**Background**

We sell toys online to families. We need a palm-sized indoor quadcopter, with its rotors inside a cage, for a child's first flights. It will be flown into walls, curtains and hands, and it travels by parcel. Most returns of such toys are for broken or loose parts, so our returns desk has to be able to mend it. It flies with our existing 2.4 GHz handset.

**Goals**

- Hover for 0.07 hours (just over four minutes) on one charge, taking 6 W.
- Lift at least 1.3 times its own weight, so that a beginner can recover from a drop.
- Keep walls, palms and furniture off the turning blades. A fingertip pressing on the guard with 5 N must not push it into them.
- Survive falls from 2 m onto a hard floor with nothing coming loose.
- Let the pilot see which end is the front.
- Let the returns desk change a propeller, the cell or the electronics with hand tools and no soldering.

**Constraints**

- Volume: 200,000 a year.
- Size: at most 90 by 90 mm and 35 mm high, to fit the shared gift box.
- Mass: at most 32 g.
- Supply: a single 3.7 V lithium cell, which our shipping papers cover. It is charged in the craft at 5 V from our standard lead, whose plug has two contacts at 1.25 mm pitch.
- Toy safety rules apply. The cell may be reached only with a tool.
- Factory cost: at most 6 US dollars for the craft, without handset and lead.
- The maker is a toy moulder with its own circuit-board line. Its presses don't fill main walls thinner than 0.7 mm, and its final assembly benches have no soldering stations.

# The design

**What the limits ask of each rotor**

At 29 g, a gram more than the pieces add up to, 1.3 times the weight is 37.7 gf. I allow 18 % for air lost to the cage, so each of four rotors must give 37.7 / 0.82 / 4 = 11.5 gf. Hovering at 6 W for 0.07 h takes 0.42 Wh. The other load case is the fall. If the craft drops 2 m and the plastic gives by 2 mm, everything inside sees about 1,000 times its own weight on average, and twice that at the peak if the plastic acts as a spring.

**Four rotors in an 80 mm square**

Open rotors with a bumper ring would be lightest, but a palm or a curtain could reach the blades from above. I choose a flat cage with a grid over the top.

The 90 mm limit would allow rotors of about 36 mm. The cage and frame would then grow by up to (90/80)², or 27 %, which adds about 3 g to their 12 g and uses most of the mass margin. I stay at 80 mm square, with 31 mm propellers on centres 43.5 mm apart. The blade tips clear the cage by about 1.3 mm at the corner bosses and at the wall posts.

Each blade circle stops 6.25 mm short of the craft's centre lines. Cell and board therefore go into a star-shaped centre between the circles, where they block no air.

**Lift at six dollars**

Brushless motors would last longer, but each needs a three-phase drive with six switches. A brushed motor needs one transistor and a diode, and the price settles it. Gears would allow slower, larger propellers, but they add a pinion, a wheel and a shaft at every corner. I drive directly.

The motor is a bought coreless type, 6 mm across and 15 mm long, rated at 0.5 mN m running and 1.5 mN m peak. At full thrust the four draw 3.4 A, and 0.17 ohm in the supply leaves 3.1 V. The winding drops another 0.85 A × 0.95 ohm = 0.8 V. The remaining 2.3 V, at 0.64 mV s/rad, means about 34,500 rpm. There I estimate that the propeller takes 0.5 mN m and lifts 12 gf, just over what is needed. Its blades are mostly 0.7 mm thick, the least that the presses fill.

**Pods that keep their motors**

The lower frame is one black PP moulding with rim, struts, pods, feet and cell bay. Separate pods would add four pieces and four joints. PP bends in a crash where a stiffer, brittle plastic would crack. Vents, pod slots and windows are formed where the mould's two halves meet, on faces that lean 3° or more so that the steel doesn't scuff.

A 1.8 g motor at 2,000 times its weight pulls with about 35 N. Three ribs grip the can, 0.28 mm tight at its foot and 0.08 mm at its head, and three barbs snap over its edge. I estimate a hold of 45 N when new. PP relaxes, so aged frames have to be measured too; below 35 N the barbs must grow.

**A guard that closes on itself**

The wall splits near half height. Its two halves then pull straight from their moulds, and each window is open at the seam. The price is eight narrow posts that are cut through. Two tabs from below and one tongue from above overlap at each post, so neither half can be pushed in alone.

The openings are sized by the toy rules' finger probe for three years and up, which is 8.6 mm across. The top is a grid of 0.8 mm round bars, 10.25 mm apart one way and 5.1 mm the other. At 10.25 mm both ways its gaps would be 9.5 mm, and the probe would reach the blades. For the same reason the windows are 8 mm wide, and bars under each rotor leave openings of at most 8 mm, where struts alone would leave about 10 mm. Those that close the underside shade some 65 mm² of each rotor's 755 mm² circle, in the fastest air, so I put the cage's loss at 18 % and not at 12 %.

The grid stands 3.6 mm above the hubs, which sit 4.3 mm deep on their shafts, so a loosened propeller can't leave its shaft in the closed cage.

Snaps would close the cage faster than screws, but they could let a child reach the cell. Ten 1.4 by 5 mm screws close it from below.

**The cell turned by 45°**

The cell holds 150 mAh, or 0.555 Wh at 3.7 V, so a hover of 0.07 h at the 6.8 W that I expect uses 86 % of it. It measures 19 by 17 by 8.5 mm. Set square to the cage, its rounded corners would lie 12.4 mm from the centre, close to the diagonals, where the bay's wall stands at 10.4 to 11 mm. Turned by 45°, the corners point into the star's arms and it fits. Sixteen slots cool it. Four foam bumpers keep the pouch off the pillars between them, and a foam pad under the board keeps it down. Both foams are die cut, which needs only a cheap steel-rule tool.

**Current without soldering on the bench**

The board is 0.8 mm FR4 in the shape of the star. It carries six upright sockets: four for the motors, one for the lamp and one for the cell. They come soldered from the board line, as do the charging socket and the switch under the tail. The charging socket has two pins at 1.25 mm pitch, to suit the given lead.

A slide switch rated at 0.3 A can't carry 3.4 A, so it only works the gate of a main transistor. The controller is to hold the motors' sum to 4.5 A, below the cell's continuous 5.2 A, and to stop all four in 0.1 s if one jams.

Motor leads rise in a channel in the pod and run inward in a groove in the arm. The groove is open from above, so a lead with its plug already on can be laid in and held by two clips.

**Showing the front**

A 3 mm white lamp sits in a clear PC lens in the front wall. The lens stands in a pocket of the lower half and is trapped when the top closes, so it needs no screw.

**Building and mending**

1. Motors go in first and their leads are pressed into the arms.
2. The cell with its foam follows, then the board on two pegs and two screws.
3. The headlight drops into its pocket, and the plugs go in, the cell's last.
4. The propellers are pressed on. One dot or two on blade and pod shows which hand belongs where.
5. The top cage closes on its ten screws.

The returns desk works backwards. A propeller is levered off against the motor's face. The board lifts out after six plugs and two screws, and the cell lies under it.

**Against the brief**

- Size: met, 81 by 80 by 31 mm including the headlight's dome, within 90 by 90 by 35 mm.
- Mass: to be weighed. The pieces add up to about 28 g without leads and the board's chips, still under 32 g.
- Lift: to be tested. 4 × 12 × 0.82 = 39.4 gf is 1.4 times 28 g. Above 30 g it would fall short of 1.3 times. Lift also sinks as the cell runs down from 3.7 V; the end of a flight has to be worked out, and may need a stronger motor.
- Hover for 0.07 h at 6 W: the 6 W is missed on paper, by 0.8 W at 28 g and 1.2 W at 29 g. With wider openings the rotors would lift 27.6 / 0.88 = 31.4 gf in hover and take 6 W; with these they lift 28 / 0.82 = 34.1 gf, which takes 6 × (34.1 / 31.4)^1.5 = 6.8 W. Wider openings would endanger fingers, so the miss stays open: mass or propeller must improve, or the buyer has to be asked for more power. The time is to be tested: 6.8 × 0.07 = 0.48 Wh, or 0.50 Wh at 29 g, and the cell holds 0.555 Wh.
- Supply and charging plug: met on voltage and pitch; the fit and polarity of the lead's plug are to be tested.
- Walls, palms and furniture: met for gentle contact with anything flat, which meets the wall's posts and the grid first, 2.75 mm outside the blade tips and 3.6 mm above the hubs. Hard hits, furniture corners and a palm from below are to be tested.
- 5 N fingertip: to be tested. A narrow post should move about 0.2 mm per newton, so it touches the blades near 6.5 N. That is a thin margin, and the grid needs the same test. So do the windows, where a fingertip starts closer; if it touches, they must be narrower.
- 2 m fall: to be tested.
- Front visible: a white lamp marks it; brightness to be tested.
- Handset: to be tested with the firmware.
- Mending without soldering: met for cell and board. A propeller needs no soldering either, but whether the motor stands the levering is to be tested. Motors unplug too, but their tight hold makes them a harder job.
- Cell behind a tool: met, by the cage's ten screws. The other toy safety rules are to be tested.
- 200,000 a year: not shown. Mould cavities and cycle times have to be worked out, also for 800,000 propellers.
- Cost: not costed. Parts, moulding and assembly have to be added up against the 6 dollars. Brushed direct drive, the one-piece frame and plugged wiring serve it; twelve screws work against it.

The main weak spot is still the openings. On paper they stop the 8.6 mm probe, but at the windows it ends only about 1.2 mm from the blades. A soft fingertip squeezes in further, and the 5.6 mm probe for children under three would pass windows and underside, so the toy has to be marked as not for them. Light blades and the jam stop, which need proving before sale, only soften a hit. Before release the probe has to be tried at every opening. The bars and posts block air and add mass, so mass, lift, hover time and the 5 N push have to be tested with them in place.

design.py (build123d, millimetres) builds the pieces and their assembly, and ends with product, the parts list, where each made piece names the folder of its shop programs. Its other words: bodies: what moves as one, the first standing still; joins: how the copies of a body hold; joints: a tree, each at 0 in the pose drawn; holds_by: the pair that keeps a setting, or hand, or load; stops: copies that meet at the end of a range; cables: drawn only; order: each copy with the way it comes from, and how far; show: about six seconds of the product at work; yearly: how many are made in a year; spec: the ratings, loads, sizes and flows of such a product; drives: what moves each axis; balances: it walks, flies, swims or balances; tolerances: datums, sizes and fits that matter, by piece. Part 1 of 2:

FILE: design.py
"""Caged mini toy quadcopter: x toward the headlight, y to the left, the tips of the feet at z = 0."""
import math
from functools import cache

from build123d import *


# Levels
Z_POD, Z_BAY, Z_RIM, Z_SILL, Z_LEDGE, Z_SEAM = 2.0, 4.8, 16.5, 17.7, 18.0, 23.5
Z_SKIRT, Z_LINTEL, Z_GRID, Z_TOP = 24.3, 29.7, 30.5, 31.0
SKIN, DRAFT, LEAST_DRAFT, TOP_BEVEL, INNER_R = 0.8, 0.8, 0.6, 25, 0.4
SHUT_OFF = 3.0  # the least lean of a face on which the mould's halves close

# Cage wall
SIDE, CORNER_R, WALL, EDGE_R = 80.0, 10.0, 0.85, 0.3
LOWER_LEAN, UPPER_LEAN = SHUT_OFF, 5.0
TIE_AT = 39.3  # webs and trays end inside the wall, here
SILL_IN, LINTEL_IN, BLEND_R, FLARE_R = 37.5, 37.5, 1.0, 2.8
END_WINDOWS, SIDE_WINDOWS = ((8.5, 16.5), (25.0, 33.0)), ((7.7, 15.7), (25.0, 33.0))  # 8 wide: an 8.6 finger probe stays out
WINDOW_R, WINDOW_DRAFT = 1.5, 2.0
POST_AT, POST_GAP, POST_R = 20.0, 0.5, 0.4
TAB_W, TAB_PITCH, TONGUE_W, TAB_LAP = 1.0, 4.8, 2.0, 1.4
TAB_IN, TAB_OUT, TAB_PLAY = 38.6, 39.32, 0.06  # tabs and tongue lie partly sunk in the other post, 1.3 from the blades' tips
NUB_AT, NUB_D, NUB_H = 13.7, 1.3, 0.9

# Rim bosses and their screws
CORNER_BOSS, WALL_BOSS, END_BOSS = 34.8, 37.0, 6.7
BOSS_D, RECESS_D, UPPER_BOSS_D = 4.5, 3.05, 3.2
SPIGOT_D, SPIGOT_H, SPIGOT_PLAY = 2.6, 0.8, 0.3
SCREW_D, SCREW_L, SCREW_HEAD_D, SCREW_HEAD_H = 1.4, 5.0, 2.7, 1.15
CLEAR_D, PILOT_D, PILOT_DEPTH, CORE_DEPTH, SCREW_FLOOR = 1.6, 1.1, 2.8, 6.0, 1.0
Z_SCREW = Z_SEAM - SPIGOT_H - SCREW_FLOOR
LEAD_IN = 0.3

# Grid: bars cross the axes every GRID, in one direction also halfway between, and each rotor lies under a crossing
GRID, GRID_D, BAR_W = 14.5, 0.8, 0.8
ROTOR_AT = 1.5 * GRID
ROTOR_OUT = ROTOR_AT * math.sqrt(2)
QUADRANTS = ((1, 1), (1, -1), (-1, -1), (-1, 1))

# Centre star: four flanks about (+-FLANK_AT, +-FLANK_AT), two lobes and the spine
FLANK_AT, LOBE_AT = 19.3, 20.8
BAY_HALF, DECK_HALF, ROOM_HALF, SKIRT_HALF = 4.0, 4.2, 3.2, 3.6
BAY_LEAN, BAY_END, BAY_EDGE, FLOOR_T = 4.0, 25.1, 0.25, 0.9
Z_RAMP, RAMP_END, RAMP_R, RAMP_ROOM_END = 12.6, 30.5, 5.2, 27.3
VENT_W, VENT_STEP, Z_VENT, VENT_HALF, VENT_DRAFT = 2.7, 19.5, 15.0, 3.1, 1.0
PORT_W, PORT_DEPTH, Z_PORT_LOW, Z_PORT_HIGH = 4.2, 0.5, 7.8, 12.4
NOTCH_W, NOTCH_FLARE, Z_NOTCH = 7.0, 1.0, 19.0
EYE_AT, EYE_D, EYE_HOLE_D, EYE_L = -8.0, 4.0, 2.0, 2.6
TRAY_FROM, TRAY_HALF, HOOD_HALF = 31.7, 5.6, 4.2
NECK_FROM, NECK_HALF = 26.4, 5.15  # the rear spine widens round the socket and the switch
TRAY_SLOT_AT, TRAY_SLOT = (-35.8, -3.7), (2.4, 1.0)

# Pods, arms and struts; in a pod's own frame +x points to the cage's corner
POD_D, POD_RIB_D, POD_RIB_W, COLLAR_D, FOOT_D = 8.4, 9.2, 3.8, 11.6, 5.0
SLEEVE_D, Z_SLEEVE = 8.5, 20.4
POD_SLOT_W, POD_SLOT_R, Z_POD_SLOT, POD_SLOT_IN = 1.8, 0.7, 8.5, 2.9
FINGER_ANGLES, FINGER_OUT, FINGER_W, FINGER_SLIT, Z_FINGER = (-30, 90, 210), 4.7, 1.6, 0.8, 22.2
BORE_D, STOP_IN, STOP_W, CRUSH_W = 7.0, 2.1, 1.1, 1.0
LOW_SEAT_D, SEAT_D, SEAT_L, BARB = 5.72, 5.92, 2.8, 0.24
STRUT_T, STRUT_EDGE, Z_STRUT = 1.0, 0.75, 13.2
STRUTS = ((0, 16.0, 17.5), (-90, 19.5, 21.0), (90, 21.0, 23.4))  # angle, end of the taper, length
ARM_W, ARM_END, Z_ARM_LOW, Z_ARM_TOP, ARM_R = 3.5, 19.3, 15.4, 18.3, 4.0
CHANNEL_FOOT, CHANNEL_HEAD, CHANNEL_LIP, GROOVE_W = 5.7, 6.5, 0.3, 1.6
GROOVE_END, BRIDGE_L, BRIDGE_T = 18.2, 1.2, 0.9  # the groove is open from above, so that leads with a plug are laid in
CLIPS_AT, CLIP_L, CLIP_GAP, Z_CLIP = (8.4, 12.4), 1.4, 0.7, 17.2

# Motor, size 615
MOTOR_D, MOTOR_L, SHAFT_D, SHAFT_OUT, Z_MOTOR = 6.0, 15.0, 0.8, 4.8, 6.0
CAN_T, CAN_EDGE, CAP_H, CAP_FLOOR, STEM_D, BUSH_D, BUSH_L = 0.25, 0.2, 2.0, 0.8, 2.0, 1.5, 1.4
MAGNET_D, MAGNET_FROM, MAGNET_TO = 4.5, 4.2, 13.4
COIL_D, COIL_T, COIL_FROM, COIL_TO, DISC_T = 5.25, 0.25, 2.8, 14.2, 0.9
COMMUTATOR_D, BRUSH_T, BRUSH_H, RUN_GAP = 1.4, 0.15, 0.5, 0.04

# Propeller; the blade lies along +x with its leading edge toward +y
PROP_D, HUB_D, HUB_H, HUB_R, HUB_GAP = 31.0, 3.2, 5.0, 0.6, 0.5
SHAFT_HOLE_D, SHAFT_HOLE_TOL = 0.75, 0.03  # the usual press fit of a moulded hub on a 0.8 shaft
Z_HUB = Z_MOTOR + MOTOR_L + HUB_GAP
BLADE_Z = 3.4  # every section's centroid lies at this height, so that spinning pulls the root and doesn't bend it
BLADE_T, BLADE_EDGE = 0.7, 0.22  # the thinnest wall that the shop moulds in PP
BLADE_ROWS = (  # radius, leading y, trailing y, pitch angle, camber, thickness; the first three rows are the root's blend
    (0.9, 1.2, -1.2, 25, 0.0, 2.1),
    (1.8, 1.3, -1.45, 25, 0.05, 1.3),
    (2.8, 1.55, -2.0, 26, 0.15, 0.9),
    (4.2, 1.95, -2.9, 26, 0.3, BLADE_T),
    (6.0, 2.3, -4.1, 25, 0.4, BLADE_T),
    (8.0, 2.6, -4.85, 24, 0.45, BLADE_T),
    (10.0, 2.7, -4.25, 22, 0.45, BLADE_T),
    (12.0, 2.7, -3.05, 20, 0.35, BLADE_T),
    (13.7, 2.5, -2.0, 18, 0.25, BLADE_T),
    (14.8, 2.15, -1.25, 17, 0.15, 0.65),
    (15.3, 1.7, -0.8, 17, 0.1, 0.55),
    (PROP_D / 2, 1.0, -0.3, 17, 0.0, 0.4),
)
AEROFOIL = ((0.02, 0.55), (0.1, 0.95), (0.33, 1.0), (0.65, 1.0), (0.85, 0.95))  # share of the chord, share of the thickness
AEROFOIL_CENTROID = (0.49, 0.71)  # share of the chord, share of the camber
DOT_D, DOT_H, DOT_PITCH, BLADE_DOT_AT = 0.8, 0.3, 1.5, 4.6  # one dot on clockwise blades and their pods, two on the others
BLADE_ANGLES = {(1, 1): 45, (1, -1): 109, (-1, -1): 14, (-1, 1): 72}

# Headlight; the lens's axis is its z, from the back of its flange
BEZEL_D, BEZEL_PLAY, DISH_D, DISH_DEPTH, DOME_D = 8.4, 0.2, 6.2, 0.5, 5.0
LENS_BACK, LENS_FACE, DOME_AT = 37.4, 39.8, 38.5
DIMPLE_D, DIMPLE_DEPTH = 0.6, 0.2
FLANGE_D, LUG_W, LUG_SPAN, LUG_T, LUG_PLAY = 6.5, 4.6, 10.2, 1.2, 0.1
KEEPER_T, KEEPER_GAP, KEEPER_LEAD, CHEEK_T = 1.2, 6.4, 0.6, 0.8
LED_D, LED_FLANGE_D, LED_FLANGE_H, LED_BARREL, LED_LEG, LED_PITCH, LED_BORE = 3.0, 3.8, 1.0, 3.66, 4.0, 2.5, 3.15  # T-1 lamp
LED_AT = DOME_AT - LED_BARREL
Z_LAMP_LOOP = 26.2  # the lamp's leads arch over from this height

# Board, cell and pad
BOARD_T, BOARD_HALF, BOARD_NOSE, BOARD_TAIL, BOARD_R = 0.8, 2.85, 30.4, -38.2, 0.8
Z_BOARD_TOP = Z_SILL + BOARD_T
BOARD_SCREWS, BOARD_BOSS_D, BOARD_CORE_DEPTH = ((0.0, 20.4), (0.0, -20.4)), 3.0, 8.0
PEGS, PEG_D, PEG_H, PEG_HOLE_D = ((28.7, 0.0), (-36.3, -1.0)), 1.2, 1.8, 1.4
TAIL_RIB_AT, TAIL_RIB_T, TAIL_RIB_SPAN = -33.5, 1.0, (-3.1, 0.6)
LEAD_D, CELL_LEAD_D, AERIAL_D, AERIAL_PAD, AERIAL_HOLE_D = 0.6, 1.0, 0.5, (18.0, 0.0), 0.6
LEAD_NOTCH_AT, LEAD_NOTCH_W, LEAD_NOTCH_END = -23.8, 1.8, -0.4  # the cell's leads pass the board here
CELL_L, CELL_W, CELL_T, CELL_R, CELL_HEAD, CELL_TURN = 19.0, 17.0, 8.5, 1.5, 2.0, -45  # a 17 long pouch and its head, with 1 of room at each end
PAD, BUMPER, FOAM_R = (8.0, 8.0, 4.0), (3.0, 6.0, 1.5), 1.0
Z_FLOOR = Z_BAY + FLOOR_T

# Upright two-pin sockets: body, pitch, the pins' distance from the middle, and their diameter
SOCKET, SOCKET_PITCH, SOCKET_PIN_Y, PIN_D = (4.25, 3.2, 4.7), 1.25, 0.45, 0.35  # Molex PicoBlade 53047 pattern
CELL_SOCKET, CELL_PITCH, CELL_PIN_Y, CELL_PIN_D = (5.9, 4.5, 6.0), 2.0, 0.55, 0.6  # JST PH pattern
SOCKET_WALL, SOCKET_FLOOR, KEY_W, PLUG_OUT, CELL_PLUG_OUT, PLUG_PLAY = 0.45, 1.4, 1.0, 1.2, 2.0, 0.06
PIN_L, PIN_HOLE_D, CELL_HOLE_D, POCKET_PLAY = 1.6, 0.55, 0.8, 0.3
# The motors' sockets stand on the board's lobes, the lamp's on its nose and the cell's on its tail
FRONT_MOTOR_PINS, REAR_MOTOR_PINS, LAMP_SOCKET_AT, CELL_SOCKET_AT = 16.5, 13.0, (23.6, 0.0), (-19.3, 0.0)
# The charging socket and the slide switch hang under the tail
SOCKET_AT = (-29.9, -2.05)
SWITCH_AT, SWITCH, SWITCH_PITCH, SWITCH_PIN_Y = (-34.2, 2.4), (6.7, 2.7, 1.7), 2.0, -0.9
KNOB, KNOB_H, SWITCH_TRAVEL = 1.2, 1.3, 1.5

LOW = (Align.CENTER, Align.CENTER, Align.MIN)
HIGH = (Align.CENTER, Align.CENTER, Align.MAX)


def run(height, angle):
    return height * math.tan(math.radians(angle))


def drafted(outline, z_wide, z_narrow, angle=DRAFT):
    """A prism that has the outline at z_wide and narrows toward z_narrow."""
    prism = Solid.extrude_taper(outline.face(), Vector(0, 0, abs(z_narrow - z_wide)), angle)
    return (prism if z_narrow > z_wide else prism.mirror(Plane.XY)).moved(Pos(0, 0, z_wide))


def tapered(d, z_from, z_to, angle=DRAFT):
    """A round post of diameter d at z_from that narrows toward z_to; a negative angle widens it."""
    radii = (d / 2, d / 2 - run(abs(z_to - z_from), angle))[:: 1 if z_to > z_from else -1]
    return Solid.make_cone(*radii, abs(z_to - z_from), Plane.XY.offset(min(z_from, z_to)))


def oblong(x0, x1, y0, y1, radius=0.0):
    with BuildSketch() as plan:
        with Locations(((x0 + x1) / 2, (y0 + y1) / 2)):
            Rectangle(abs(x1 - x0), abs(y1 - y0))
        if radius:
            fillet(plan.vertices(), radius)
    return plan.sketch


def slab(x0, x1, y0, y1, z0, z1):
    return Solid.make_box(abs(x1 - x0), abs(y1 - y0), z1 - z0, Plane((min(x0, x1), min(y0, y1), z0)))


def square(half):
    """The cage's plan, with corners about the same four centres at any size."""
    return oblong(-half, half, -half, half, CORNER_R + half - SIDE / 2)


def star(half, rear, front):
    """The centre's plan: lobes and spine are 2 * half wide."""
    with BuildSketch() as plan:
        with BuildLine():
            for way, end in ((1, front), (-1, rear)):
                f, h, lobe = way * FLANK_AT, way * half, way * LOBE_AT
                Polyline((f, -h), (end, -h), (end, h), (f, h))
                RadiusArc((f, h), (h, f), FLANK_AT - half)
                Line((h, f), (h, lobe))
                ThreePointArc((h, lobe), (0, lobe + h), (-h, lobe))
                Line((-h, lobe), (-h, f))
                RadiusArc((-h, f), (-f, h), FLANK_AT - half)
        make_face()
    return plan.sketch


def slot_cutter(width, z_low, z_high, x_from, x_to, flare):
    """A bar along x, `width` wide at z_low and 2 * flare wider at z_high."""
    with BuildPart() as cutter:
        with BuildSketch(Plane.YZ.offset(x_from)):
            Polygon((-width / 2, z_low), (width / 2, z_low), (width / 2 + flare, z_high), (-width / 2 - flare, z_high), align=None)
        extrude(amount=x_to - x_from)
    return cutter.part


def four_ways(shape):
    """A feature of the front left quarter, and its mirror images in the other three."""
    behind = shape.mirror(Plane.YZ)
    return [shape, behind, shape.mirror(Plane.XZ), behind.mirror(Plane.XZ)]


def pod_frame(sx=1, sy=1):
    return Pos(sx * ROTOR_AT, sy * ROTOR_AT) * Rot(0, 0, math.degrees(math.atan2(sy, sx)))


def at_pods(shape):
    return four_ways(shape.moved(pod_frame()))


BOSSES = [
    *[Pos(sx * CORNER_BOSS, sy * CORNER_BOSS) * Rot(0, 0, math.degrees(math.atan2(sy, sx))) for sx, sy in QUADRANTS],
    *[Pos(0, sy * WALL_BOSS) * Rot(0, 0, sy * 90) for sy in (1, -1)],
    *[Pos(sx * WALL_BOSS, sy * END_BOSS) * Rot(0, 0, 90 - sx * 90) for sx, sy in QUADRANTS],
]
BOSS_REACH = [(SIDE / 2 - CORNER_R - CORNER_BOSS) * math.sqrt(2) + CORNER_R - SIDE / 2 + TIE_AT] * 4 + [TIE_AT - WALL_BOSS] * 6
WALLS = ((0, END_WINDOWS), (90, SIDE_WINDOWS), (180, END_WINDOWS), (270, SIDE_WINDOWS))
MOTOR_SOCKETS = {(sx, sy): (0.0, sy * (FRONT_MOTOR_PINS if sx > 0 else REAR_MOTOR_PINS) - SOCKET_PIN_Y) for sx, sy in QUADRANTS}


def pins(at, pitch=SOCKET_PITCH, aside=SOCKET_PIN_Y, plus=1):
    """A socket's plus and minus pin; `plus` says on which side along x the first lies."""
    return [(at[0] + k * pitch / 2, at[1] + aside) for k in (plus, -plus)]


MOTOR_PINS = {q: pins(at, plus=-1) for q, at in MOTOR_SOCKETS.items()}
LAMP_PINS, SOCKET_PINS, CELL_PINS = pins(LAMP_SOCKET_AT, plus=-1), pins(SOCKET_AT), pins(CELL_SOCKET_AT, CELL_PITCH, CELL_PIN_Y)
SWITCH_PINS = [(SWITCH_AT[0] + k * SWITCH_PITCH, SWITCH_AT[1] + SWITCH_PIN_Y) for k in (1, 0, -1)]


@cache
def cage_body(z_end, lean):
    """The outside of one half of the cage, from the seam to its rounded edge."""
    with BuildPart() as body:
        add(drafted(square(SIDE / 2), Z_SEAM, z_end, lean))
        fillet(body.edges().group_by(Axis.Z)[0 if z_end < Z_SEAM else -1], EDGE_R)
    return body.part


def on_boss(corner, d, half):
    """Whether a boss of diameter d meets the rim's inner edge in this corner."""
    return any(abs((corner.center() - place.position).length - d / 2) < 1e-3 for place in BOSSES) and square(half).wire().distance_to(corner) < 1e-3


def sill_opening():
    """The opening in the lower rim, whose edge blends into the bosses."""
    with BuildSketch() as plan:
        add(square(SILL_IN))
        with Locations(*BOSSES):
            Circle(BOSS_D / 2 + 0.03, mode=Mode.SUBTRACT)
        fillet([v for v in plan.vertices() if on_boss(v, BOSS_D + 0.06, SILL_IN)], BLEND_R)
    return drafted(plan.sketch, Z_LEDGE + LEAD_IN, Z_RIM - LEAD_IN, WINDOW_DRAFT)


def lintel_opening():
    """The opening in the top rim, whose edge blends into the bosses and flares into the band at both ends."""
    cap_d, band = UPPER_BOSS_D + 0.4, SKIRT_HALF - 0.3
    with BuildSketch() as ends:
        for way in (1, -1):
            with Locations((way * WALL_BOSS, 0)):
                SlotCenterToCenter(2 * END_BOSS, cap_d, rotation=90)
            add(oblong(way * (WALL_BOSS - cap_d / 2 - FLARE_R - 0.3), way * WALL_BOSS, -band, band))
        fillet([v for v in ends.vertices() if abs(abs(v.X) - WALL_BOSS + cap_d / 2) + abs(abs(v.Y) - band) < 1e-4], FLARE_R)
    with BuildSketch() as plan:
        add(square(LINTEL_IN))
        with Locations(*BOSSES[:6]):
            Circle(cap_d / 2, mode=Mode.SUBTRACT)
        add(ends.sketch, mode=Mode.SUBTRACT)
        fillet([v for v in plan.vertices() if on_boss(v, cap_d, LINTEL_IN)], 2 * BLEND_R)
    return Solid.extrude(plan.face(), (0, 0, 2 * Z_TOP))


def cage_wall(z_end, z_window, lean, opening):
    """One half of the cage's wall: a ledge, and posts between sixteen windows and round the headlight."""
    way = 1 if z_end > Z_SEAM else -1
    z_open, flare = Z_SEAM - way, run(abs(z_window - Z_SEAM), WINDOW_DRAFT)
    with BuildPart() as wall:
        add(cage_body(z_end, lean))
        add(drafted(square(SIDE / 2 - WALL), Z_SEAM, z_window, lean), mode=Mode.SUBTRACT)
        add(opening, mode=Mode.SUBTRACT)
        for turn, windows in WALLS:
            with BuildSketch(Plane(Rot(0, 0, turn) * Plane.YZ.offset(LINTEL_IN - 2).location)) as openings:
                for near, far in windows:
                    for a, b in ((near, far), (-far, -near)):
                        corners = [(a, z_open), (b, z_open), (b - flare, z_window), (a + flare, z_window)]
                        Polygon(*corners[::way], align=None)
                fillet(openings.vertices().filter_by_position(Axis.Y, z_window - 0.1, z_window + 0.1), WINDOW_R)
                with Locations((POST_AT, Z_SEAM), (-POST_AT, Z_SEAM)):
                    Rectangle(windows[1][0] - windows[0][1] + 4, POST_GAP)
                z_gap, reach = Z_SEAM + way * POST_GAP / 2, windows[1][0] - POST_AT + 1
                fillet([v for v in openings.vertices() if abs(v.Y - z_gap) < 1e-4 and abs(abs(v.X) - POST_AT) < reach], POST_R)
            extrude(amount=6, mode=Mode.SUBTRACT)
    return wall.part


def lens_seat():
    return Solid.make_cylinder((BEZEL_D + BEZEL_PLAY) / 2, 4, Plane((LENS_BACK + LUG_T - LUG_PLAY, 0, Z_SEAM), z_dir=(1, 0, 0), x_dir=(0, 1, 0)))


def keeper(z_root):
    """The top cage's wall behind the lens's upper lug, with a lead-in; it takes a knock on the dome."""
    face, half = LENS_BACK - LUG_PLAY, HOOD_HALF - WALL / 2
    wall = drafted(oblong(face - KEEPER_T, face, -half, half), z_root, Z_SEAM + KEEPER_GAP / 2)
    return wall.chamfer(KEEPER_LEAD, None, wall.faces().sort_by(Axis.Z)[0].edges().sort_by(Axis.X)[-1:])


def lens_holder():
    """A saddle under the lens's sleeve and a close pocket round its lower lug: they keep it upright until the cage is closed."""
    back, front, half = LENS_BACK - LUG_PLAY, LENS_BACK + LUG_T + LUG_PLAY / 2, TRAY_HALF - WALL / 2
    side, z_cheek = LUG_W / 2 + LUG_PLAY, Z_SEAM - KEEPER_GAP / 2
    with BuildPart() as holder:
        add(drafted(oblong(back - KEEPER_T, back + LUG_PLAY / 2, -half, half), Z_SILL, Z_SEAM - SKIN, LEAST_DRAFT))
        chamfer(holder.faces().sort_by(Axis.Z)[-1].edges().sort_by(Axis.X)[-1], LEAD_IN)
        with Locations((back, 0, Z_SEAM)):
            Cylinder(DOME_D / 2 + LUG_PLAY, 4 * KEEPER_T, rotation=(0, 90, 0), mode=Mode.SUBTRACT)
        for way in (1, -1):
            cheek = slab(back - KEEPER_T / 2, TIE_AT, way * side, way * (side + CHEEK_T), Z_SILL, z_cheek)
            add(cheek.chamfer(LEAD_IN, None, cheek.edges().group_by(Axis.Z)[-1].sort_by(Axis.Y)[::way][:1]))
        add(slab(front, TIE_AT, -side, side, Z_SILL, z_cheek - LEAD_IN))
    return holder.part


def bay_profile(inset, front_inset, ramp_end):
    """The bay seen from the side, drawn across its width: a leaning rear wall, and a front wall that sweeps up into the spine."""
    rear, front, z_floor = inset - BAY_END, BAY_END - front_inset, Z_BAY + inset
    knee = (front + run(Z_RAMP - z_floor, BAY_LEAN), Z_RAMP)
    with BuildPart() as body:
        with BuildSketch(Plane.XZ):
            with BuildLine():
                Polyline((ramp_end, Z_RIM), (rear - run(Z_RIM - z_floor, BAY_LEAN), Z_RIM), (rear, z_floor), (front, z_floor), knee)
                RadiusArc(knee, (ramp_end, Z_RIM), RAMP_R + front_inset)
            make_face()
        extrude(amount=SIDE / 2, both=True)
    return body.part


def pilot(depth):
    """A tapping screw's hole, up from z = 0: straight where the thread bites first, then drafted."""
    return Solid.make_cylinder(PILOT_D / 2, PILOT_DEPTH).fuse(tapered(PILOT_D, PILOT_DEPTH, depth, DRAFT))


@cache
def board_bosses():
    """A screw boss in each lobe of the bay, on a cross rib; the board lies on them."""
    half, bosses = SKIN / 2 + run(Z_SILL - Z_BAY, LEAST_DRAFT), []
    for x, y in BOARD_SCREWS:
        with BuildPart() as boss:
            add(drafted(oblong(x - BAY_HALF, x + BAY_HALF, y - half, y + half), Z_BAY, Z_SILL, LEAST_DRAFT))
            with Locations((x, y)):
                add(tapered(BOARD_BOSS_D, Z_SILL, Z_BAY, -LEAST_DRAFT))
            with Locations(Pos(x, y, Z_SILL) * Rot(180, 0, 0)):
                add(pilot(BOARD_CORE_DEPTH), mode=Mode.SUBTRACT)
                Cone(PILOT_D / 2 + LEAD_IN / 2, PILOT_D / 2, LEAD_IN, align=LOW, mode=Mode.SUBTRACT)
        bosses.append(boss.part)
    return bosses


def arch(d):
    """The eye under the bay, or the hole through it; the mould's halves close on its leaning ends."""
    with BuildPart() as body:
        with BuildSketch(Plane.YZ.offset(EYE_AT)):
            with Locations((0, Z_BAY)):
                Circle(d / 2)
                Rectangle(d, d, align=(Align.CENTER, Align.MIN))
        extrude(amount=EYE_L, both=True)
        add(drafted(oblong(EYE_AT - EYE_L / 2, EYE_AT + EYE_L / 2, -EYE_D, EYE_D), Z_FLOOR, Z_BAY - EYE_D, SHUT_OFF), mode=Mode.INTERSECT)
    return body.part


def vents(z_low, angle, mode):
    """Sixteen slots through the flanks: their part outside, or inside, the face on which the mould's halves meet."""
    cutter = slot_cutter(VENT_W, z_low, Z_VENT, FLANK_AT - BAY_HALF - 1, FLANK_AT - 1.5, run(Z_VENT - z_low, angle))
    with BuildPart() as slots:
        for k in (-1.5, -0.5, 0.5, 1.5):
            add(four_ways(cutter.moved(Pos(FLANK_AT, FLANK_AT) * Rot(0, 0, 225 + k * VENT_STEP))))
        add(drafted(star(VENT_HALF, -SIDE / 2, SIDE / 2), Z_RIM, Z_BAY - 1, SHUT_OFF), mode=mode)
    return slots.part


@cache
def vent_mouths():
    return vents(Z_BAY - 0.5, -VENT_DRAFT, Mode.SUBTRACT)


@cache
def bay_room():
    with BuildPart() as room:
        add(drafted(star(ROOM_HALF, -SIDE / 2, SIDE / 2), Z_RIM, Z_BAY, BAY_LEAN))
        add(bay_profile(FLOOR_T, SKIN + PORT_DEPTH, RAMP_ROOM_END), mode=Mode.INTERSECT)
        fillet(room.faces().sort_by(Axis.Z)[0].edges(), INNER_R)
        add(vents(Z_FLOOR, VENT_DRAFT, Mode.INTERSECT))
        add(arch(EYE_HOLE_D))
    return room.part


def port():
    """The blanked-off window in the bay's front wall, drawn on outward; its floor leans with the wall."""
    mouth = slab(BAY_END - 2, SIDE, -PORT_W / 2, PORT_W / 2, Z_PORT_LOW, Z_PORT_HIGH)
    return mouth.split(Plane((BAY_END - PORT_DEPTH, 0, Z_BAY), z_dir=(1, 0, -run(1, BAY_LEAN))))


def bay():
    """The vented tub under the centre that holds the cell."""
    with BuildPart() as tub:
        add(drafted(star(BAY_HALF, -SIDE / 2, SIDE / 2), Z_RIM, Z_BAY - 1, BAY_LEAN))
        add(bay_profile(0, 0, RAMP_END), mode=Mode.INTERSECT)
        chamfer(tub.faces().sort_by(Axis.Z)[0].edges(), BAY_EDGE)
        add(arch(EYE_D))
        add(vent_mouths(), mode=Mode.SUBTRACT)
        add(port(), mode=Mode.SUBTRACT)
        add(bay_room().cut(*board_bosses()), mode=Mode.SUBTRACT)
    return tub.part


def tray_room(end):
    return drafted(oblong(end * (TRAY_FROM + WALL), end * SIDE, WALL - TRAY_HALF, TRAY_HALF - WALL), Z_SEAM, Z_SILL, LEAST_DRAFT)


def deck():
    """The walls round the board, with the spine's floor, the board's two pegs and a tray at each end."""
    grow = run(Z_SEAM - Z_RIM, LEAST_DRAFT)
    with BuildPart() as walls:
        add(drafted(star(DECK_HALF, -TRAY_FROM - 2, TRAY_FROM + 2), Z_RIM, Z_SEAM))
        add(drafted(oblong(-NECK_FROM, -TRAY_FROM - WALL / 2, -NECK_HALF, NECK_HALF), Z_RIM, Z_SEAM, LEAST_DRAFT))
        for end in (1, -1):
            add(drafted(oblong(end * TRAY_FROM, end * TIE_AT, -TRAY_HALF, TRAY_HALF), Z_RIM, Z_SEAM, LEAST_DRAFT))
            add(tray_room(end), mode=Mode.SUBTRACT)
        add(drafted(oblong(-NECK_FROM - WALL, -TRAY_FROM - 3, WALL - NECK_HALF, NECK_HALF - WALL), Z_SEAM, Z_SILL, LEAST_DRAFT), mode=Mode.SUBTRACT)
        floors = [slab(RAMP_ROOM_END, SIDE, -TRAY_HALF, TRAY_HALF, Z_RIM, Z_SILL), slab(-SIDE, FLOOR_T - BAY_END - run(Z_RIM - Z_FLOOR, BAY_LEAN), -TRAY_HALF, TRAY_HALF, Z_RIM, Z_SILL)]
        add(drafted(star(ROOM_HALF + grow, -TRAY_FROM - 3, TRAY_FROM + 3), Z_SEAM, Z_RIM, LEAST_DRAFT).cut(*floors, *board_bosses()), mode=Mode.SUBTRACT)
        notch = slot_cutter(NOTCH_W, Z_NOTCH, Z_SEAM + 0.5, FLANK_AT / 2 - 2, FLANK_AT / 2 + 5, NOTCH_FLARE)
        add(four_ways(notch.rotate(Axis.Z, 45)), mode=Mode.SUBTRACT)
        with Locations(*[(*at, Z_SILL) for at in PEGS]):
            Cylinder(PEG_D / 2, PEG_H, align=LOW)
        chamfer(walls.edges().filter_by(GeomType.CIRCLE).filter_by_position(Axis.Z, Z_SILL + PEG_H - 0.01, Z_SILL + PEG_H + 0.01), LEAD_IN)
        add(lens_holder())
    return walls.part


def tail_pockets():
    """Openings in the rear floor for the socket and the switch, and the slot beside them."""
    pockets = []
    for (x, y), size, play, outward in ((SOCKET_AT, SOCKET, POCKET_PLAY, 1.5 * WALL), (SWITCH_AT, SWITCH, POCKET_PLAY, 0), (TRAY_SLOT_AT, TRAY_SLOT, 0, 0)):
        dx, dy = size[0] / 2 + play, size[1] / 2 + play
        pockets.append(slab(x - dx, x + dx, y - dy - outward, y + dy, Z_RIM - 1, Z_SILL + POCKET_PLAY / 2))
    return pockets


def recesses():
    return [tapered(RECESS_D, Z_RIM, Z_SCREW).moved(place) for place in BOSSES]


def sphere_radius(base_d, height):
    return (base_d**2 / 4 + height**2) / (2 * height)


def channel_mouth():
    """The leaning plane on which the pod's lead channel opens into the groove under the arm."""
    return Plane((CHANNEL_LIP - CHANNEL_FOOT, 0, Z_POD), z_dir=(1, 0, (CHANNEL_HEAD - CHANNEL_FOOT) / (Z_ARM_LOW - Z_POD)))


def crush_rib(z_floor):
    """A rib in the pod's bore. Two parallel seats grip the ends of the motor's can; the upper one lies on a finger, under a barb that snaps over the can's edge."""
    low, seat, z_edge = LOW_SEAT_D / 2, SEAT_D / 2, Z_MOTOR + MOTOR_L - CAN_EDGE + (MOTOR_D - SEAT_D) / 2
    z_barb = z_edge + BARB
    with BuildPart() as rib:
        with BuildSketch(Plane.XZ):
            Polygon((low - run(Z_MOTOR - z_floor, DRAFT), z_floor), (POD_D / 2 - LEAD_IN, z_floor), (POD_D / 2 - LEAD_IN, Z_FINGER), (MOTOR_D / 2 + LEAD_IN, Z_FINGER),
                    (seat - BARB, z_barb + LEAD_IN), (seat - BARB, z_barb), (seat, z_edge), (seat, z_edge - SEAT_L), (low, Z_MOTOR + SEAT_L), (low, Z_MOTOR), align=None)
        extrude(amount=CRUSH_W, both=True)
        add(drafted(oblong(0, POD_D, -CRUSH_W / 2, CRUSH_W / 2), z_floor, Z_FINGER, LEAST_DRAFT), mode=Mode.INTERSECT)
    return rib.part


@cache
def pod_slots():
    """Four slots up the pod, as far in as the cone on which the mould's halves close."""
    slot = slot_cutter(POD_SLOT_W, Z_POD, Z_POD_SLOT, FOOT_D / 2 - 0.5, POD_RIB_D / 2, -run(Z_POD_SLOT - Z_POD, VENT_DRAFT))
    slot = slot.fillet(POD_SLOT_R, slot.edges().group_by(Axis.Z)[-1].filter_by(Axis.X))
    slot = slot.cut(tapered(2 * POD_SLOT_IN, Z_POD_SLOT, Z_POD, SHUT_OFF))
    return [slot.rotate(Axis.Z, angle) for angle in (45, 135, 225, 315)]


@cache
def pod_room():
    """The pod's bore, with the hollow of the foot and the lead channel."""
    foot_r, z_floor = sphere_radius(FOOT_D, Z_POD), Z_POD + SKIN
    hollow_r = math.sqrt((foot_r - SKIN) ** 2 - (foot_r - z_floor) ** 2)
    half = GROOVE_W / 2 + run(Z_SEAM - Z_RIM, LEAST_DRAFT)
    with BuildPart() as room:
        add(drafted(oblong(-2 * CHANNEL_HEAD, 0, -half, half), Z_SEAM, z_floor, LEAST_DRAFT))
        split(bisect_by=channel_mouth())
        add(tapered(BORE_D, Z_SEAM, z_floor, LEAST_DRAFT))
        with BuildSketch(Plane.XZ):
            with BuildLine():
                Polyline((hollow_r, z_floor), (0, z_floor), (0, SKIN))
                RadiusArc((0, SKIN), (hollow_r, z_floor), SKIN - foot_r)
            make_face()
        revolve(axis=Axis.Z)
    return room.part


def clip_plans(grow=0.0):
    """Two clips reach over the leads from opposite sides of the arm's groove."""
    reach = GROOVE_W / 2 - CLIP_GAP
    return [oblong(-at - CLIP_L / 2 - grow, -at + CLIP_L / 2 + grow, -way * (reach + grow), way * (GROOVE_W / 2 + 0.3)) for at, way in zip(CLIPS_AT, (1, -1))]


@cache
def arm_groove():
    """The groove as it is formed from below: under the arm, round the bridge and up to the clips."""
    bridge_at, half = GRID * math.sqrt(2) - ROTOR_OUT, GROOVE_W / 2
    with BuildPart() as groove:
        add(slot_cutter(GROOVE_W + 2 * run(Z_RIM - Z_POD, LEAST_DRAFT), Z_POD, Z_RIM, -GROOVE_END, -POD_D / 2, -run(Z_RIM - Z_POD, LEAST_DRAFT)))
        split(bisect_by=channel_mouth(), keep=Keep.BOTTOM)
        add(slab(bridge_at - BRIDGE_L / 2, bridge_at + BRIDGE_L / 2, -ARM_W, ARM_W, Z_RIM - BRIDGE_T, Z_RIM), mode=Mode.SUBTRACT)
        for plan in clip_plans(run(Z_CLIP - Z_RIM, SHUT_OFF)):
            add(drafted(plan, Z_RIM, Z_CLIP, SHUT_OFF) & slab(-SIDE, 0, -half, half, Z_RIM, Z_CLIP))
    return groove.part


def arm_slot():
    """The groove as it is open from above, between the clips."""
    with BuildPart() as slot:
        add(slot_cutter(GROOVE_W, Z_RIM, Z_SEAM, -GROOVE_END, -POD_D / 2, run(Z_SEAM - Z_RIM, LEAST_DRAFT)))
        for plan in clip_plans():
            extrude(plan.moved(Pos(0, 0, Z_CLIP)), amount=Z_TOP, mode=Mode.SUBTRACT)
    return slot.part


def strut(taper_end, length):
    with BuildPart() as blade:
        with BuildSketch(Plane.XZ):
            Polygon((MOTOR_D / 2, Z_STRUT), (taper_end, Z_RIM), (length, Z_RIM), (length, Z_SILL), (MOTOR_D / 2, Z_SILL), align=None)
        extrude(amount=STRUT_T, both=True)
        with BuildSketch(Plane.YZ):
            half = [(STRUT_EDGE / 2, Z_STRUT - 0.1), (STRUT_T / 2, Z_RIM), (STRUT_T / 2, Z_SILL + 1)]
            Polygon(*half, *[(-y, z) for y, z in half[::-1]], align=None)
        extrude(amount=length + 1, mode=Mode.INTERSECT)
    return blade.part


def arm():
    with BuildPart() as body:
        with BuildSketch(Plane.XZ) as side:
            Polygon((0, Z_POD), (0, Z_SILL), (-COLLAR_D / 2 - 1, Z_SILL), (-CLIPS_AT[1], Z_ARM_TOP), (-ARM_END, Z_ARM_TOP), (-ARM_END, Z_ARM_LOW),
                    (-CHANNEL_HEAD, Z_ARM_LOW), (-CHANNEL_FOOT, Z_POD), align=None)
            fillet(side.vertices().sort_by_distance((-CHANNEL_HEAD, Z_ARM_LOW, 0))[0], ARM_R)
        extrude(amount=ARM_W, both=True)
        with BuildSketch(Plane.YZ):
            half = [(ARM_W / 2 - run(Z_RIM, DRAFT), 0), (ARM_W / 2, Z_RIM), (ARM_W / 2, Z_TOP)]
            Polygon(*half, *[(-y, z) for y, z in half[::-1]], align=None)
        extrude(amount=-SIDE, mode=Mode.INTERSECT)
    return body.part


def quarter():
    """One pod with its collar, fingers, struts and arm, and the guard bars round it."""
    foot_r = sphere_radius(FOOT_D, Z_POD)
    with BuildPart() as pod:
        add(tapered(POD_RIB_D, Z_RIM, Z_POD, 1.5 * DRAFT))
        chamfer(pod.edges().sort_by(Axis.Z)[0], LEAD_IN / 1.5)
        rib = drafted(oblong(-POD_RIB_D, POD_RIB_D, -POD_RIB_W / 2, POD_RIB_W / 2), Z_RIM, Z_POD)
        add(rib.fuse(rib.rotate(Axis.Z, 90), tapered(POD_D, Z_RIM, Z_POD)), mode=Mode.INTERSECT)
        add(tapered(SLEEVE_D, Z_SILL, Z_SLEEVE))
        with Locations((0, 0, foot_r)):
            Sphere(foot_r)
        with Locations((0, 0, Z_RIM)):
            Cylinder(COLLAR_D / 2, Z_SILL - Z_RIM, align=LOW)
        add(arm())
        for angle, taper_end, length in STRUTS:
            add(strut(taper_end, length).rotate(Axis.Z, angle))
        ring, cross = ROTOR_OUT - GRID * math.sqrt(2), GRID / math.sqrt(2)
        to_spine = (2 * GRID - 2 * DECK_HALF + WALL) / math.sqrt(2) - BAR_W / 2
        to_rim = (2 * SILL_IN + WALL - 2 * GRID) / math.sqrt(2)
        add(slab(-ring - BAR_W / 2, -ring + BAR_W / 2, -to_spine, to_rim, Z_RIM, Z_RIM + BAR_W))
        to_flank = ROTOR_OUT - FLANK_AT * math.sqrt(2) + math.sqrt((FLANK_AT - DECK_HALF + WALL / 2) ** 2 - cross**2)
        for y in (cross, -cross):
            add(slab(-to_flank, to_rim - 2 * ring, y - BAR_W / 2, y + BAR_W / 2, Z_RIM, Z_RIM + BAR_W))
        # Two more bars keep a finger probe from the blades: one toward the corner, one between the pods
        add(slab(ring - BAR_W / 2, ring + BAR_W / 2, -cross, cross, Z_RIM, Z_RIM + BAR_W))
        add(slab(-ring, 0, 1.5 * cross - BAR_W / 2, 1.5 * cross + BAR_W / 2, Z_RIM, Z_RIM + BAR_W))
        slit = drafted(oblong(0, SLEEVE_D, -FINGER_W / 2 - FINGER_SLIT, FINGER_W / 2 + FINGER_SLIT), Z_SLEEVE, Z_SILL)
        finger = drafted(oblong(BORE_D / 2 - 0.5, FINGER_OUT, -FINGER_W / 2, FINGER_W / 2), Z_SILL, Z_FINGER, 1)
        finger = finger.fillet(FINGER_W / 4, finger.edges().group_by(Axis.Z)[-1].sort_by(Axis.X)[1:])
        add([slit.rotate(Axis.Z, angle) & tapered(SLEEVE_D + 0.2, Z_SILL, Z_SLEEVE) for angle in FINGER_ANGLES], mode=Mode.SUBTRACT)
        add([finger.rotate(Axis.Z, angle) for angle in FINGER_ANGLES])
        add(pod_room(), mode=Mode.SUBTRACT)
        add([crush_rib(Z_POD + SKIN).rotate(Axis.Z, angle) for angle in FINGER_ANGLES])
        add([*pod_slots(), arm_groove(), arm_slot()], mode=Mode.SUBTRACT)
        stop = drafted(oblong(STOP_IN, BORE_D / 2, -STOP_W / 2, STOP_W / 2), Z_POD + SKIN, Z_MOTOR, 2 * DRAFT)
        add([stop.rotate(Axis.Z, angle) for angle in (0, 90, 270)])
    return pod.part


def boss_with_web(d, reach, z_wide, z_narrow):
    """A boss, tied into the wall that lies `reach` from its axis."""
    return [tapered(d, z_wide, z_narrow), drafted(oblong(0, reach - 0.02, -0.3 * d, 0.3 * d), z_wide, z_narrow)]


def strut_blends():
    """Where the front left pod's struts run into the corner boss and the end boss."""
    with BuildPart() as root:
        with BuildSketch(Plane.XY.offset(Z_RIM)) as plan:
            Circle(BOSS_D / 2)
            Rectangle(BOSS_D, STRUT_T - 0.04, align=(Align.MAX, Align.CENTER))
            fillet(plan.vertices().filter_by_position(Axis.X, -BOSS_D / 2, -BOSS_D / 4), 1.5 * BLEND_R)
        extrude(amount=Z_SILL - Z_RIM)
    return [root.part.moved(Pos(CORNER_BOSS, CORNER_BOSS) * Rot(0, 0, 45)), root.part.moved(Pos(WALL_BOSS, 2 * ROTOR_AT - WALL_BOSS) * Rot(0, 0, -45))]


def at_posts(*shapes):
    """Features drawn about y = 0 on the front wall, at each of the eight narrow posts."""
    return [shape.moved(Rot(0, 0, turn) * Pos(0, y)) for shape in shapes for turn, _ in WALLS for y in (POST_AT, -POST_AT)]


def lap(width, way, z_root, root_in):
    """A rib inside one half of a post. Its tip passes the seam, upward (way 1) or downward, and backs the other half."""
    z_tip = Z_SEAM + way * TAB_LAP
    with BuildPart() as rib:
        with BuildSketch(Plane.XZ):
            outline = [(root_in, z_root), (TAB_OUT, z_root), (TAB_OUT, z_tip - way * 2 * LEAD_IN), (TAB_OUT - LEAD_IN, z_tip), (TAB_IN, z_tip), (TAB_IN, Z_SEAM - way * POST_GAP)]
            Polygon(*outline[::way], align=None)
        extrude(amount=width, both=True)
        grow = run(abs(z_tip - z_root), LEAST_DRAFT)
        add(drafted(oblong(0, SIDE, -width / 2 - grow, width / 2 + grow), z_root, z_tip, LEAST_DRAFT), mode=Mode.INTERSECT)
    return rib.part


def lap_pocket(width, way):
    """The room for that tip in the other half."""
    z0, z1 = sorted((Z_SEAM, Z_SEAM + way * (TAB_LAP + LEAD_IN / 2)))
    return slab(TAB_IN, TAB_OUT + TAB_PLAY, -width / 2 - LEAD_IN / 2, width / 2 + LEAD_IN / 2, z0, z1)


def both_tabs(shape):
    return [shape.moved(Pos(0, way * TAB_PITCH / 2)) for way in (1, -1)]


@cache
def make_lower_frame():
    with BuildPart() as frame:
        add(cage_wall(Z_RIM, Z_LEDGE, LOWER_LEAN, sill_opening()))
        add([tray_room(end) & drafted(square(SIDE / 2 - WALL), Z_SEAM, Z_SILL, LOWER_LEAN) for end in (1, -1)], mode=Mode.SUBTRACT)
        add(at_posts(lap_pocket(TONGUE_W, -1)), mode=Mode.SUBTRACT)
        add(at_posts(*both_tabs(lap(TAB_W, 1, Z_LEDGE, SILL_IN + 0.1))))
        nubs = [(SILL_IN + NUB_D / 2 + LEAD_IN, y, Z_LEDGE) for y in (NUB_AT, -NUB_AT)]
        with PolarLocations(0, 4), Locations(*nubs):
            Cylinder(NUB_D / 2, NUB_H, align=LOW)
        add([bay(), deck()])
        add(at_pods(quarter()))
        add([solid for root in strut_blends() for solid in four_ways(root)])
        for sx, sy in QUADRANTS:
            with Locations(pod_frame(sx, sy) * Rot(0, 0, sx * sy * 30) * Pos((COLLAR_D + SLEEVE_D) / 4, 0, Z_SILL)), GridLocations(0, DOT_PITCH, 1, 1 if sx == sy else 2):
                Cylinder(DOT_D / 2, DOT_H, align=LOW)
        add([solid.moved(place) for place, reach in zip(BOSSES, BOSS_REACH) for solid in boss_with_web(BOSS_D, reach, Z_SILL, Z_SEAM)])
        add([*recesses(), *tail_pockets(), lens_seat()], mode=Mode.SUBTRACT)
        with Locations(*[place * Pos(0, 0, Z_SEAM) for place in BOSSES]):
            CounterBoreHole(CLEAR_D / 2, (SPIGOT_D + SPIGOT_PLAY) / 2, SPIGOT_H, Z_SEAM - Z_SCREW)
    return frame.part


def grid():
    """Round bars at 45 degrees, twice as close in one direction, trimmed inside the top rim."""
    with BuildPart() as bars:
        for turn, finer in ((45, 2), (-45, 1)):
            with Locations(Pos(0, 0, Z_GRID) * Rot(0, 0, turn)), GridLocations(0, GRID / math.sqrt(2) / finer, 1, 8 * finer + 1):
                Cylinder(GRID_D / 2, 1.5 * SIDE, rotation=(0, 90, 45))
        extrude(square(LINTEL_IN + WALL / 2), amount=2 * Z_TOP, mode=Mode.INTERSECT)
    return bars.part


@cache
def make_top_cage():
    z_roof, z_tip = Z_TOP - SKIN, Z_SEAM - SPIGOT_H
    band, hood = star(SKIRT_HALF, -TIE_AT, TRAY_FROM + 2), oblong(TRAY_FROM + 0.3, TIE_AT, -HOOD_HALF, HOOD_HALF)
    with BuildPart() as centre:
        add([drafted(band, Z_GRID, Z_SKIRT), drafted(hood, Z_GRID, Z_SEAM)])
        add([drafted(plan, Z_GRID, Z_TOP, TOP_BEVEL) & slab(-LINTEL_IN - 0.5, LINTEL_IN + 0.5, -SIDE, SIDE, 0, Z_TOP) for plan in (band, hood)])
        add(grid())
        for plan in (star(SKIRT_HALF - SKIN, -SIDE / 2, TRAY_FROM + 3), oblong(TRAY_FROM + 0.3 + WALL, SIDE, WALL - HOOD_HALF, HOOD_HALF - WALL)):
            hollow = drafted(plan, Z_SEAM, z_roof)
            add(hollow.fillet(INNER_R, hollow.faces().sort_by(Axis.Z)[-1].edges()), mode=Mode.SUBTRACT)
    with BuildPart() as cage:
        add(cage_wall(Z_TOP, Z_LINTEL, UPPER_LEAN, lintel_opening()))
        add(at_posts(*both_tabs(lap_pocket(TAB_W, 1))), mode=Mode.SUBTRACT)
        add(at_posts(lap(TONGUE_W, -1, Z_LINTEL, TAB_IN - 0.2)))
        add(centre.part)
        root_d = UPPER_BOSS_D + 2 * run(Z_GRID - Z_SEAM, DRAFT)
        add([solid.moved(place) for place, reach in zip(BOSSES, BOSS_REACH) for solid in boss_with_web(root_d, reach, z_roof, Z_SEAM)])
        with Locations(*BOSSES):
            add(tapered(SPIGOT_D, Z_SEAM, z_tip, 2 * DRAFT))
        chamfer(cage.edges().filter_by(GeomType.CIRCLE).group_by(Axis.Z)[0], LEAD_IN / 1.5)
        with Locations(*[place * Pos(0, 0, z_tip) for place in BOSSES]):
            add(pilot(CORE_DEPTH), mode=Mode.SUBTRACT)
        add(keeper(z_roof))
        add(lens_seat(), mode=Mode.SUBTRACT)
        add(drafted(oblong(TAIL_RIB_AT - TAIL_RIB_T / 2, TAIL_RIB_AT + TAIL_RIB_T / 2, *TAIL_RIB_SPAN), z_roof, Z_BOARD_TOP, LEAST_DRAFT))
    return cage.part


def camber_point(row, share, rise=0.0):
    """A point of a blade section's camber line, at this share of the chord from the leading edge."""
    x, lead, trail, pitch, camber, _ = row
    chord, (along, up) = lead - trail, AEROFOIL_CENTROID
    height = run((along - share) * chord, pitch) + camber * (4 * share * (1 - share) - up)
    return Vector(x, lead - share * chord, BLADE_Z + height + rise / math.cos(math.radians(pitch)))


def blade():
    """A cambered, twisted blade of the anticlockwise propeller, with a round nose and a fine trailing edge."""
    sections = []
    for row in BLADE_ROWS:
        halves = [*[(share, part * row[-1] / 2) for share, part in AEROFOIL], (1, max(BLADE_EDGE, row[-1] / 4) / 2)]
        back, face = ([camber_point(row, share, way * half) for share, half in halves] for way in (1, -1))
        steps = [math.sqrt(share) for share, _ in halves]
        skin = Edge.make_spline([*back[::-1], camber_point(row, 0), *face], parameters=[*[-t for t in steps[::-1]], 0, *steps])
        sections.append(Face(Wire([skin, Edge.make_line(face[-1], back[-1])])))
    with BuildPart() as body:
        loft(sections)
    return body.part


def bladed_hub(dots):
    one = blade()
    with BuildPart() as rotor:
        Cylinder(HUB_D / 2, HUB_H, align=LOW, rotation=(0, 0, 60))
        fillet(rotor.edges().sort_by(Axis.Z)[-1], HUB_R)
        with PolarLocations(0, 3):
            add(one)
            with Locations((BLADE_DOT_AT, 0, BLADE_Z + BLADE_T / 2)), GridLocations(DOT_PITCH, 0, dots, 1):
                Cylinder(DOT_D / 2, DOT_H + BLADE_T / 2, align=LOW)
        Cylinder(SHAFT_HOLE_D / 2, SHAFT_OUT - HUB_GAP, align=LOW, mode=Mode.SUBTRACT)
        Cone(SHAFT_HOLE_D / 2 + LEAD_IN, SHAFT_HOLE_D / 2, LEAD_IN, align=LOW, mode=Mode.SUBTRACT)
    return rotor.part


@cache
def make_propeller_ccw():
    return bladed_hub(dots=2)


@cache
def make_propeller_cw():
    with BuildPart() as rotor:
        add(bladed_hub(dots=1))
        mirror(about=Plane.XZ, mode=Mode.REPLACE)
    return rotor.part

def make_lens():
    face, centre, tail = LENS_FACE - LENS_BACK, DOME_AT - LENS_BACK, LED_AT + LED_FLANGE_H - LENS_BACK
    floor = face - DISH_DEPTH
    root = math.sqrt((DOME_D / 2) ** 2 - (floor - centre) ** 2)
    with BuildPart() as lens:
        with BuildSketch():
            RectangleRounded(LUG_SPAN, LUG_W, LEAD_IN * 2)
            Circle(DOME_D / 2 - LEAD_IN, mode=Mode.SUBTRACT)
        extrude(amount=LUG_T)
        with BuildSketch(Plane.XZ):
            with BuildLine():
                Polyline((LED_BORE / 2, centre), (LED_BORE / 2, tail + LEAD_IN / 2), (LED_BORE / 2 + LEAD_IN / 2, tail), (DOME_D / 2, tail), (DOME_D / 2 + 0.05, 0), (FLANGE_D / 2, 0),
                         (FLANGE_D / 2, LUG_T), (BEZEL_D / 2, LUG_T), (BEZEL_D / 2 - 0.05, face), (DISH_D / 2, face), (DISH_D / 2 - DISH_DEPTH, floor), (root, floor))
                RadiusArc((root, floor), (0, centre + DOME_D / 2), -DOME_D / 2)
                Line((0, centre + DOME_D / 2), (0, centre + LED_BORE / 2))
                RadiusArc((0, centre + LED_BORE / 2), (LED_BORE / 2, centre), LED_BORE / 2)
            make_face()
        revolve(axis=Axis.Z)
        with Locations((0, 0, face)), GridLocations(0, (BEZEL_D + DISH_D) / 2, 1, 2):
            Cone(DIMPLE_D / 4, DIMPLE_D / 2, DIMPLE_DEPTH, align=HIGH, mode=Mode.SUBTRACT)
    return lens.part


def board_outline():
    with BuildSketch() as plan:
        add(star(BOARD_HALF, BOARD_TAIL, BOARD_NOSE))
        ends = plan.vertices().group_by(Axis.X)
        fillet(ends[0] + ends[-1], BOARD_R)
        with Locations((LEAD_NOTCH_AT, LEAD_NOTCH_END - BOARD_HALF)):
            SlotOverall(2 * BOARD_HALF, LEAD_NOTCH_W, rotation=90, mode=Mode.SUBTRACT)
    return plan.sketch


def make_board():
    holes = (
        (CLEAR_D, BOARD_SCREWS),
        (PEG_HOLE_D, PEGS),
        (AERIAL_HOLE_D, [AERIAL_PAD]),
        (CELL_HOLE_D, CELL_PINS),
        (PIN_HOLE_D, [*sum(MOTOR_PINS.values(), []), *LAMP_PINS, *SOCKET_PINS, *SWITCH_PINS]),
    )
    outline = board_outline()
    with BuildPart() as board:
        extrude(outline, amount=BOARD_T, dir=(0, 0, 1))
        for d, places in holes:
            with Locations(*places):
                Hole(d / 2)
    return board.part


def foam_block(length, width, thickness):
    with BuildPart() as foam:
        with BuildSketch():
            RectangleRounded(length, width, FOAM_R)
        extrude(amount=thickness)
    return foam.part


def make_cell_pad():
    return foam_block(*PAD)


def make_cell_bumper():
    """Firmer foam at its free thickness, stuck to each side of the cell: it keeps the pouch off the pillars between the vents."""
    return foam_block(*BUMPER)


def turned(*profile):
    """A piece of the motor from its (radius, height) outline; heights count from the can's open end."""
    with BuildPart() as piece:
        with BuildSketch(Plane.XZ):
            Polygon(*profile, align=None)
        revolve(axis=Axis.Z)
    return piece.part


def ring(inner_d, outer_d, z0, z1):
    return turned((inner_d / 2, z0), (outer_d / 2, z0), (outer_d / 2, z1), (inner_d / 2, z1))


def make_motor_can():
    """The drawn can with the sleeve that carries magnet and bushes."""
    r, roof = MOTOR_D / 2, MOTOR_L - CAN_T
    return turned((r - CAN_T, 0), (r - 0.1, 0), (r, 0.2), (r, MOTOR_L - CAN_EDGE), (r - CAN_EDGE, MOTOR_L), (BUSH_D / 2, MOTOR_L), (BUSH_D / 2, MAGNET_FROM),
                  (STEM_D / 2, MAGNET_FROM), (STEM_D / 2, roof), (r - CAN_T - 0.15, roof), (r - CAN_T, roof - 0.15))


def make_motor_magnet():
    return ring(STEM_D, MAGNET_D, MAGNET_FROM, MAGNET_TO)


def make_motor_bush():
    return ring(SHAFT_D + RUN_GAP, BUSH_D, 0, BUSH_L)


def make_motor_cap():
    """The rear cap with the two brushes that lie on the commutator."""
    r = MOTOR_D / 2 - CAN_T
    with BuildPart() as cap:
        add(turned((0, 0), (r, 0), (r, CAP_H), (r - 0.6, CAP_H), (r - 0.6, CAP_FLOOR), (0, CAP_FLOOR)))
        for way in (1, -1):
            near = way * (COMMUTATOR_D + RUN_GAP) / 2
            add(slab(-way * 0.6, way * (r - 0.5), near, near + way * BRUSH_T, CAP_H - BRUSH_H, CAP_H))
    return cap.part


def make_motor_shaft():
    r, tip = SHAFT_D / 2, MOTOR_L + SHAFT_OUT
    return turned((0, CAP_FLOOR), (r - 0.1, CAP_FLOOR), (r, CAP_FLOOR + 0.1), (r, tip - 0.1), (r - 0.1, tip), (0, tip))


def make_motor_commutator():
    """The commutator with the moulded disc that carries the winding."""
    r, rim, top = SHAFT_D / 2, COIL_D / 2 - COIL_T, COIL_FROM + DISC_T
    return turned((r, CAP_FLOOR + 0.3), (COMMUTATOR_D / 2, CAP_FLOOR + 0.3), (COMMUTATOR_D / 2, COIL_FROM), (rim, COIL_FROM), (rim, top),
                  (COMMUTATOR_D / 2, top), (COMMUTATOR_D / 2, MAGNET_FROM - 0.1), (r, MAGNET_FROM - 0.1))


def make_motor_winding():
    return ring(COIL_D - 2 * COIL_T, COIL_D, COIL_FROM, COIL_TO)


def make_cell():
    """A pouch cell in amber tape, with its protection circuit folded into the head."""
    with BuildPart() as cell:
        Box(CELL_L, CELL_W, CELL_T, align=LOW)
        fillet(cell.edges().filter_by(Axis.X), CELL_R)
        fillet([edge for end in cell.faces().filter_by(Axis.X) for edge in end.edges()], CELL_R / 2)
    return cell.part


def make_lamp():
    with BuildPart() as lamp:
        Cylinder(LED_FLANGE_D / 2, LED_FLANGE_H, align=LOW)
        Cylinder(LED_D / 2, LED_BARREL, align=LOW)
        with Locations((0, 0, LED_BARREL)):
            Sphere(LED_D / 2)
        with GridLocations(LED_PITCH, 0, 2, 1):
            Box(0.5, 0.5, LED_LEG, align=HIGH)
    return lamp.part


def socket(size, pitch, pin_y, pin_d):
    """A shrouded two-pin socket with a slot for the plug's key. Its origin lies on the board's face, and its mouth looks down."""
    length, width, height = size
    with BuildPart() as shroud:
        Box(length, width, height, align=HIGH)
        with Locations((0, 0, -height)):
            Box(length - 2 * SOCKET_WALL, width - 2 * SOCKET_WALL, height - SOCKET_FLOOR, align=LOW, mode=Mode.SUBTRACT)
        add(slab(-KEY_W / 2, KEY_W / 2, 0, width, -height, -SOCKET_FLOOR), mode=Mode.SUBTRACT)
        with Locations((0, pin_y, PIN_L)), GridLocations(pitch, 0, 2, 1):
            Cylinder(pin_d / 2, PIN_L + height - 1, align=HIGH)
    return shroud.part


def plug(size, pitch, pin_y, pin_d, out):
    """The plug as it sits in that socket, with a head to grip, a key, and two contacts that grip the pins."""
    length, width, height = size
    half_l, half_w = (side / 2 - SOCKET_WALL - PLUG_PLAY for side in (length, width))
    with BuildPart() as housing:
        add(slab(-half_l, half_l, -half_w, half_w, -height, -SOCKET_FLOOR))
        chamfer(housing.edges().group_by(Axis.Z)[-1], LEAD_IN)
        add(slab(PLUG_PLAY - KEY_W / 2, KEY_W / 2 - PLUG_PLAY, 0, width / 2, -height, -SOCKET_FLOOR - LEAD_IN))
        with Locations((0, 0, -height)):
            Box(length, width, out, align=HIGH)
        with Locations((0, pin_y)), GridLocations(pitch, 0, 2, 1):
            Cylinder(pin_d / 2 - 0.01, height - 0.5, align=HIGH, mode=Mode.SUBTRACT)
    return housing.part


def make_socket():
    return socket(SOCKET, SOCKET_PITCH, SOCKET_PIN_Y, PIN_D)


def make_lead_plug():
    return plug(SOCKET, SOCKET_PITCH, SOCKET_PIN_Y, PIN_D, PLUG_OUT)


def make_cell_socket():
    return socket(CELL_SOCKET, CELL_PITCH, CELL_PIN_Y, CELL_PIN_D)


def make_cell_plug():
    return plug(CELL_SOCKET, CELL_PITCH, CELL_PIN_Y, CELL_PIN_D, CELL_PLUG_OUT)


def make_switch():
    with BuildPart() as switch:
        Box(*SWITCH, align=HIGH)
        with Locations((0, 0, -SWITCH[2] + 0.25)):
            Box(2 * KNOB + SWITCH_TRAVEL, KNOB + 0.6, 0.9, align=LOW, mode=Mode.SUBTRACT)
            Box(KNOB + SWITCH_TRAVEL + 0.1, KNOB + 0.1, 1, mode=Mode.SUBTRACT)
        with Locations((0, SWITCH_PIN_Y)), GridLocations(SWITCH_PITCH, 0, 3, 1):
            Cylinder(PIN_D / 2, PIN_L, align=LOW)
    return switch.part


def make_switch_knob():
    with BuildPart() as knob:
        with Locations((0, 0, -SWITCH[2] + 0.3)):
            Box(2 * KNOB, KNOB + 0.5, 0.8, align=LOW)
            Box(KNOB, KNOB, KNOB_H + 0.3, align=HIGH)
    return knob.part


def make_screw():
    """Pan-head tapping screw with a cross recess."""
    r, head = SCREW_D / 2, SCREW_HEAD_D / 2
    with BuildPart() as screw:
        add(turned((0, -SCREW_L), (0.15, -SCREW_L), (r, 0.8 * SCREW_D - SCREW_L), (r, 0), (head, 0), (head, 0.65), (0.7 * head, SCREW_HEAD_H), (0, SCREW_HEAD_H)))
        with Locations((0, 0, SCREW_HEAD_H)):
            Box(SCREW_D, 0.3, 1.2, mode=Mode.SUBTRACT)
            Box(0.3, SCREW_D, 1.2, mode=Mode.SUBTRACT)
    return screw.part


MOTORS = [Pos(sx * ROTOR_AT, sy * ROTOR_AT, Z_MOTOR) for sx, sy in QUADRANTS]
HUBS = {q: Pos(q[0] * ROTOR_AT, q[1] * ROTOR_AT, Z_HUB) * Rot(0, 0, angle) for q, angle in BLADE_ANGLES.items()}
CELL = Pos(0, 0, Z_FLOOR) * Rot(0, 0, CELL_TURN)
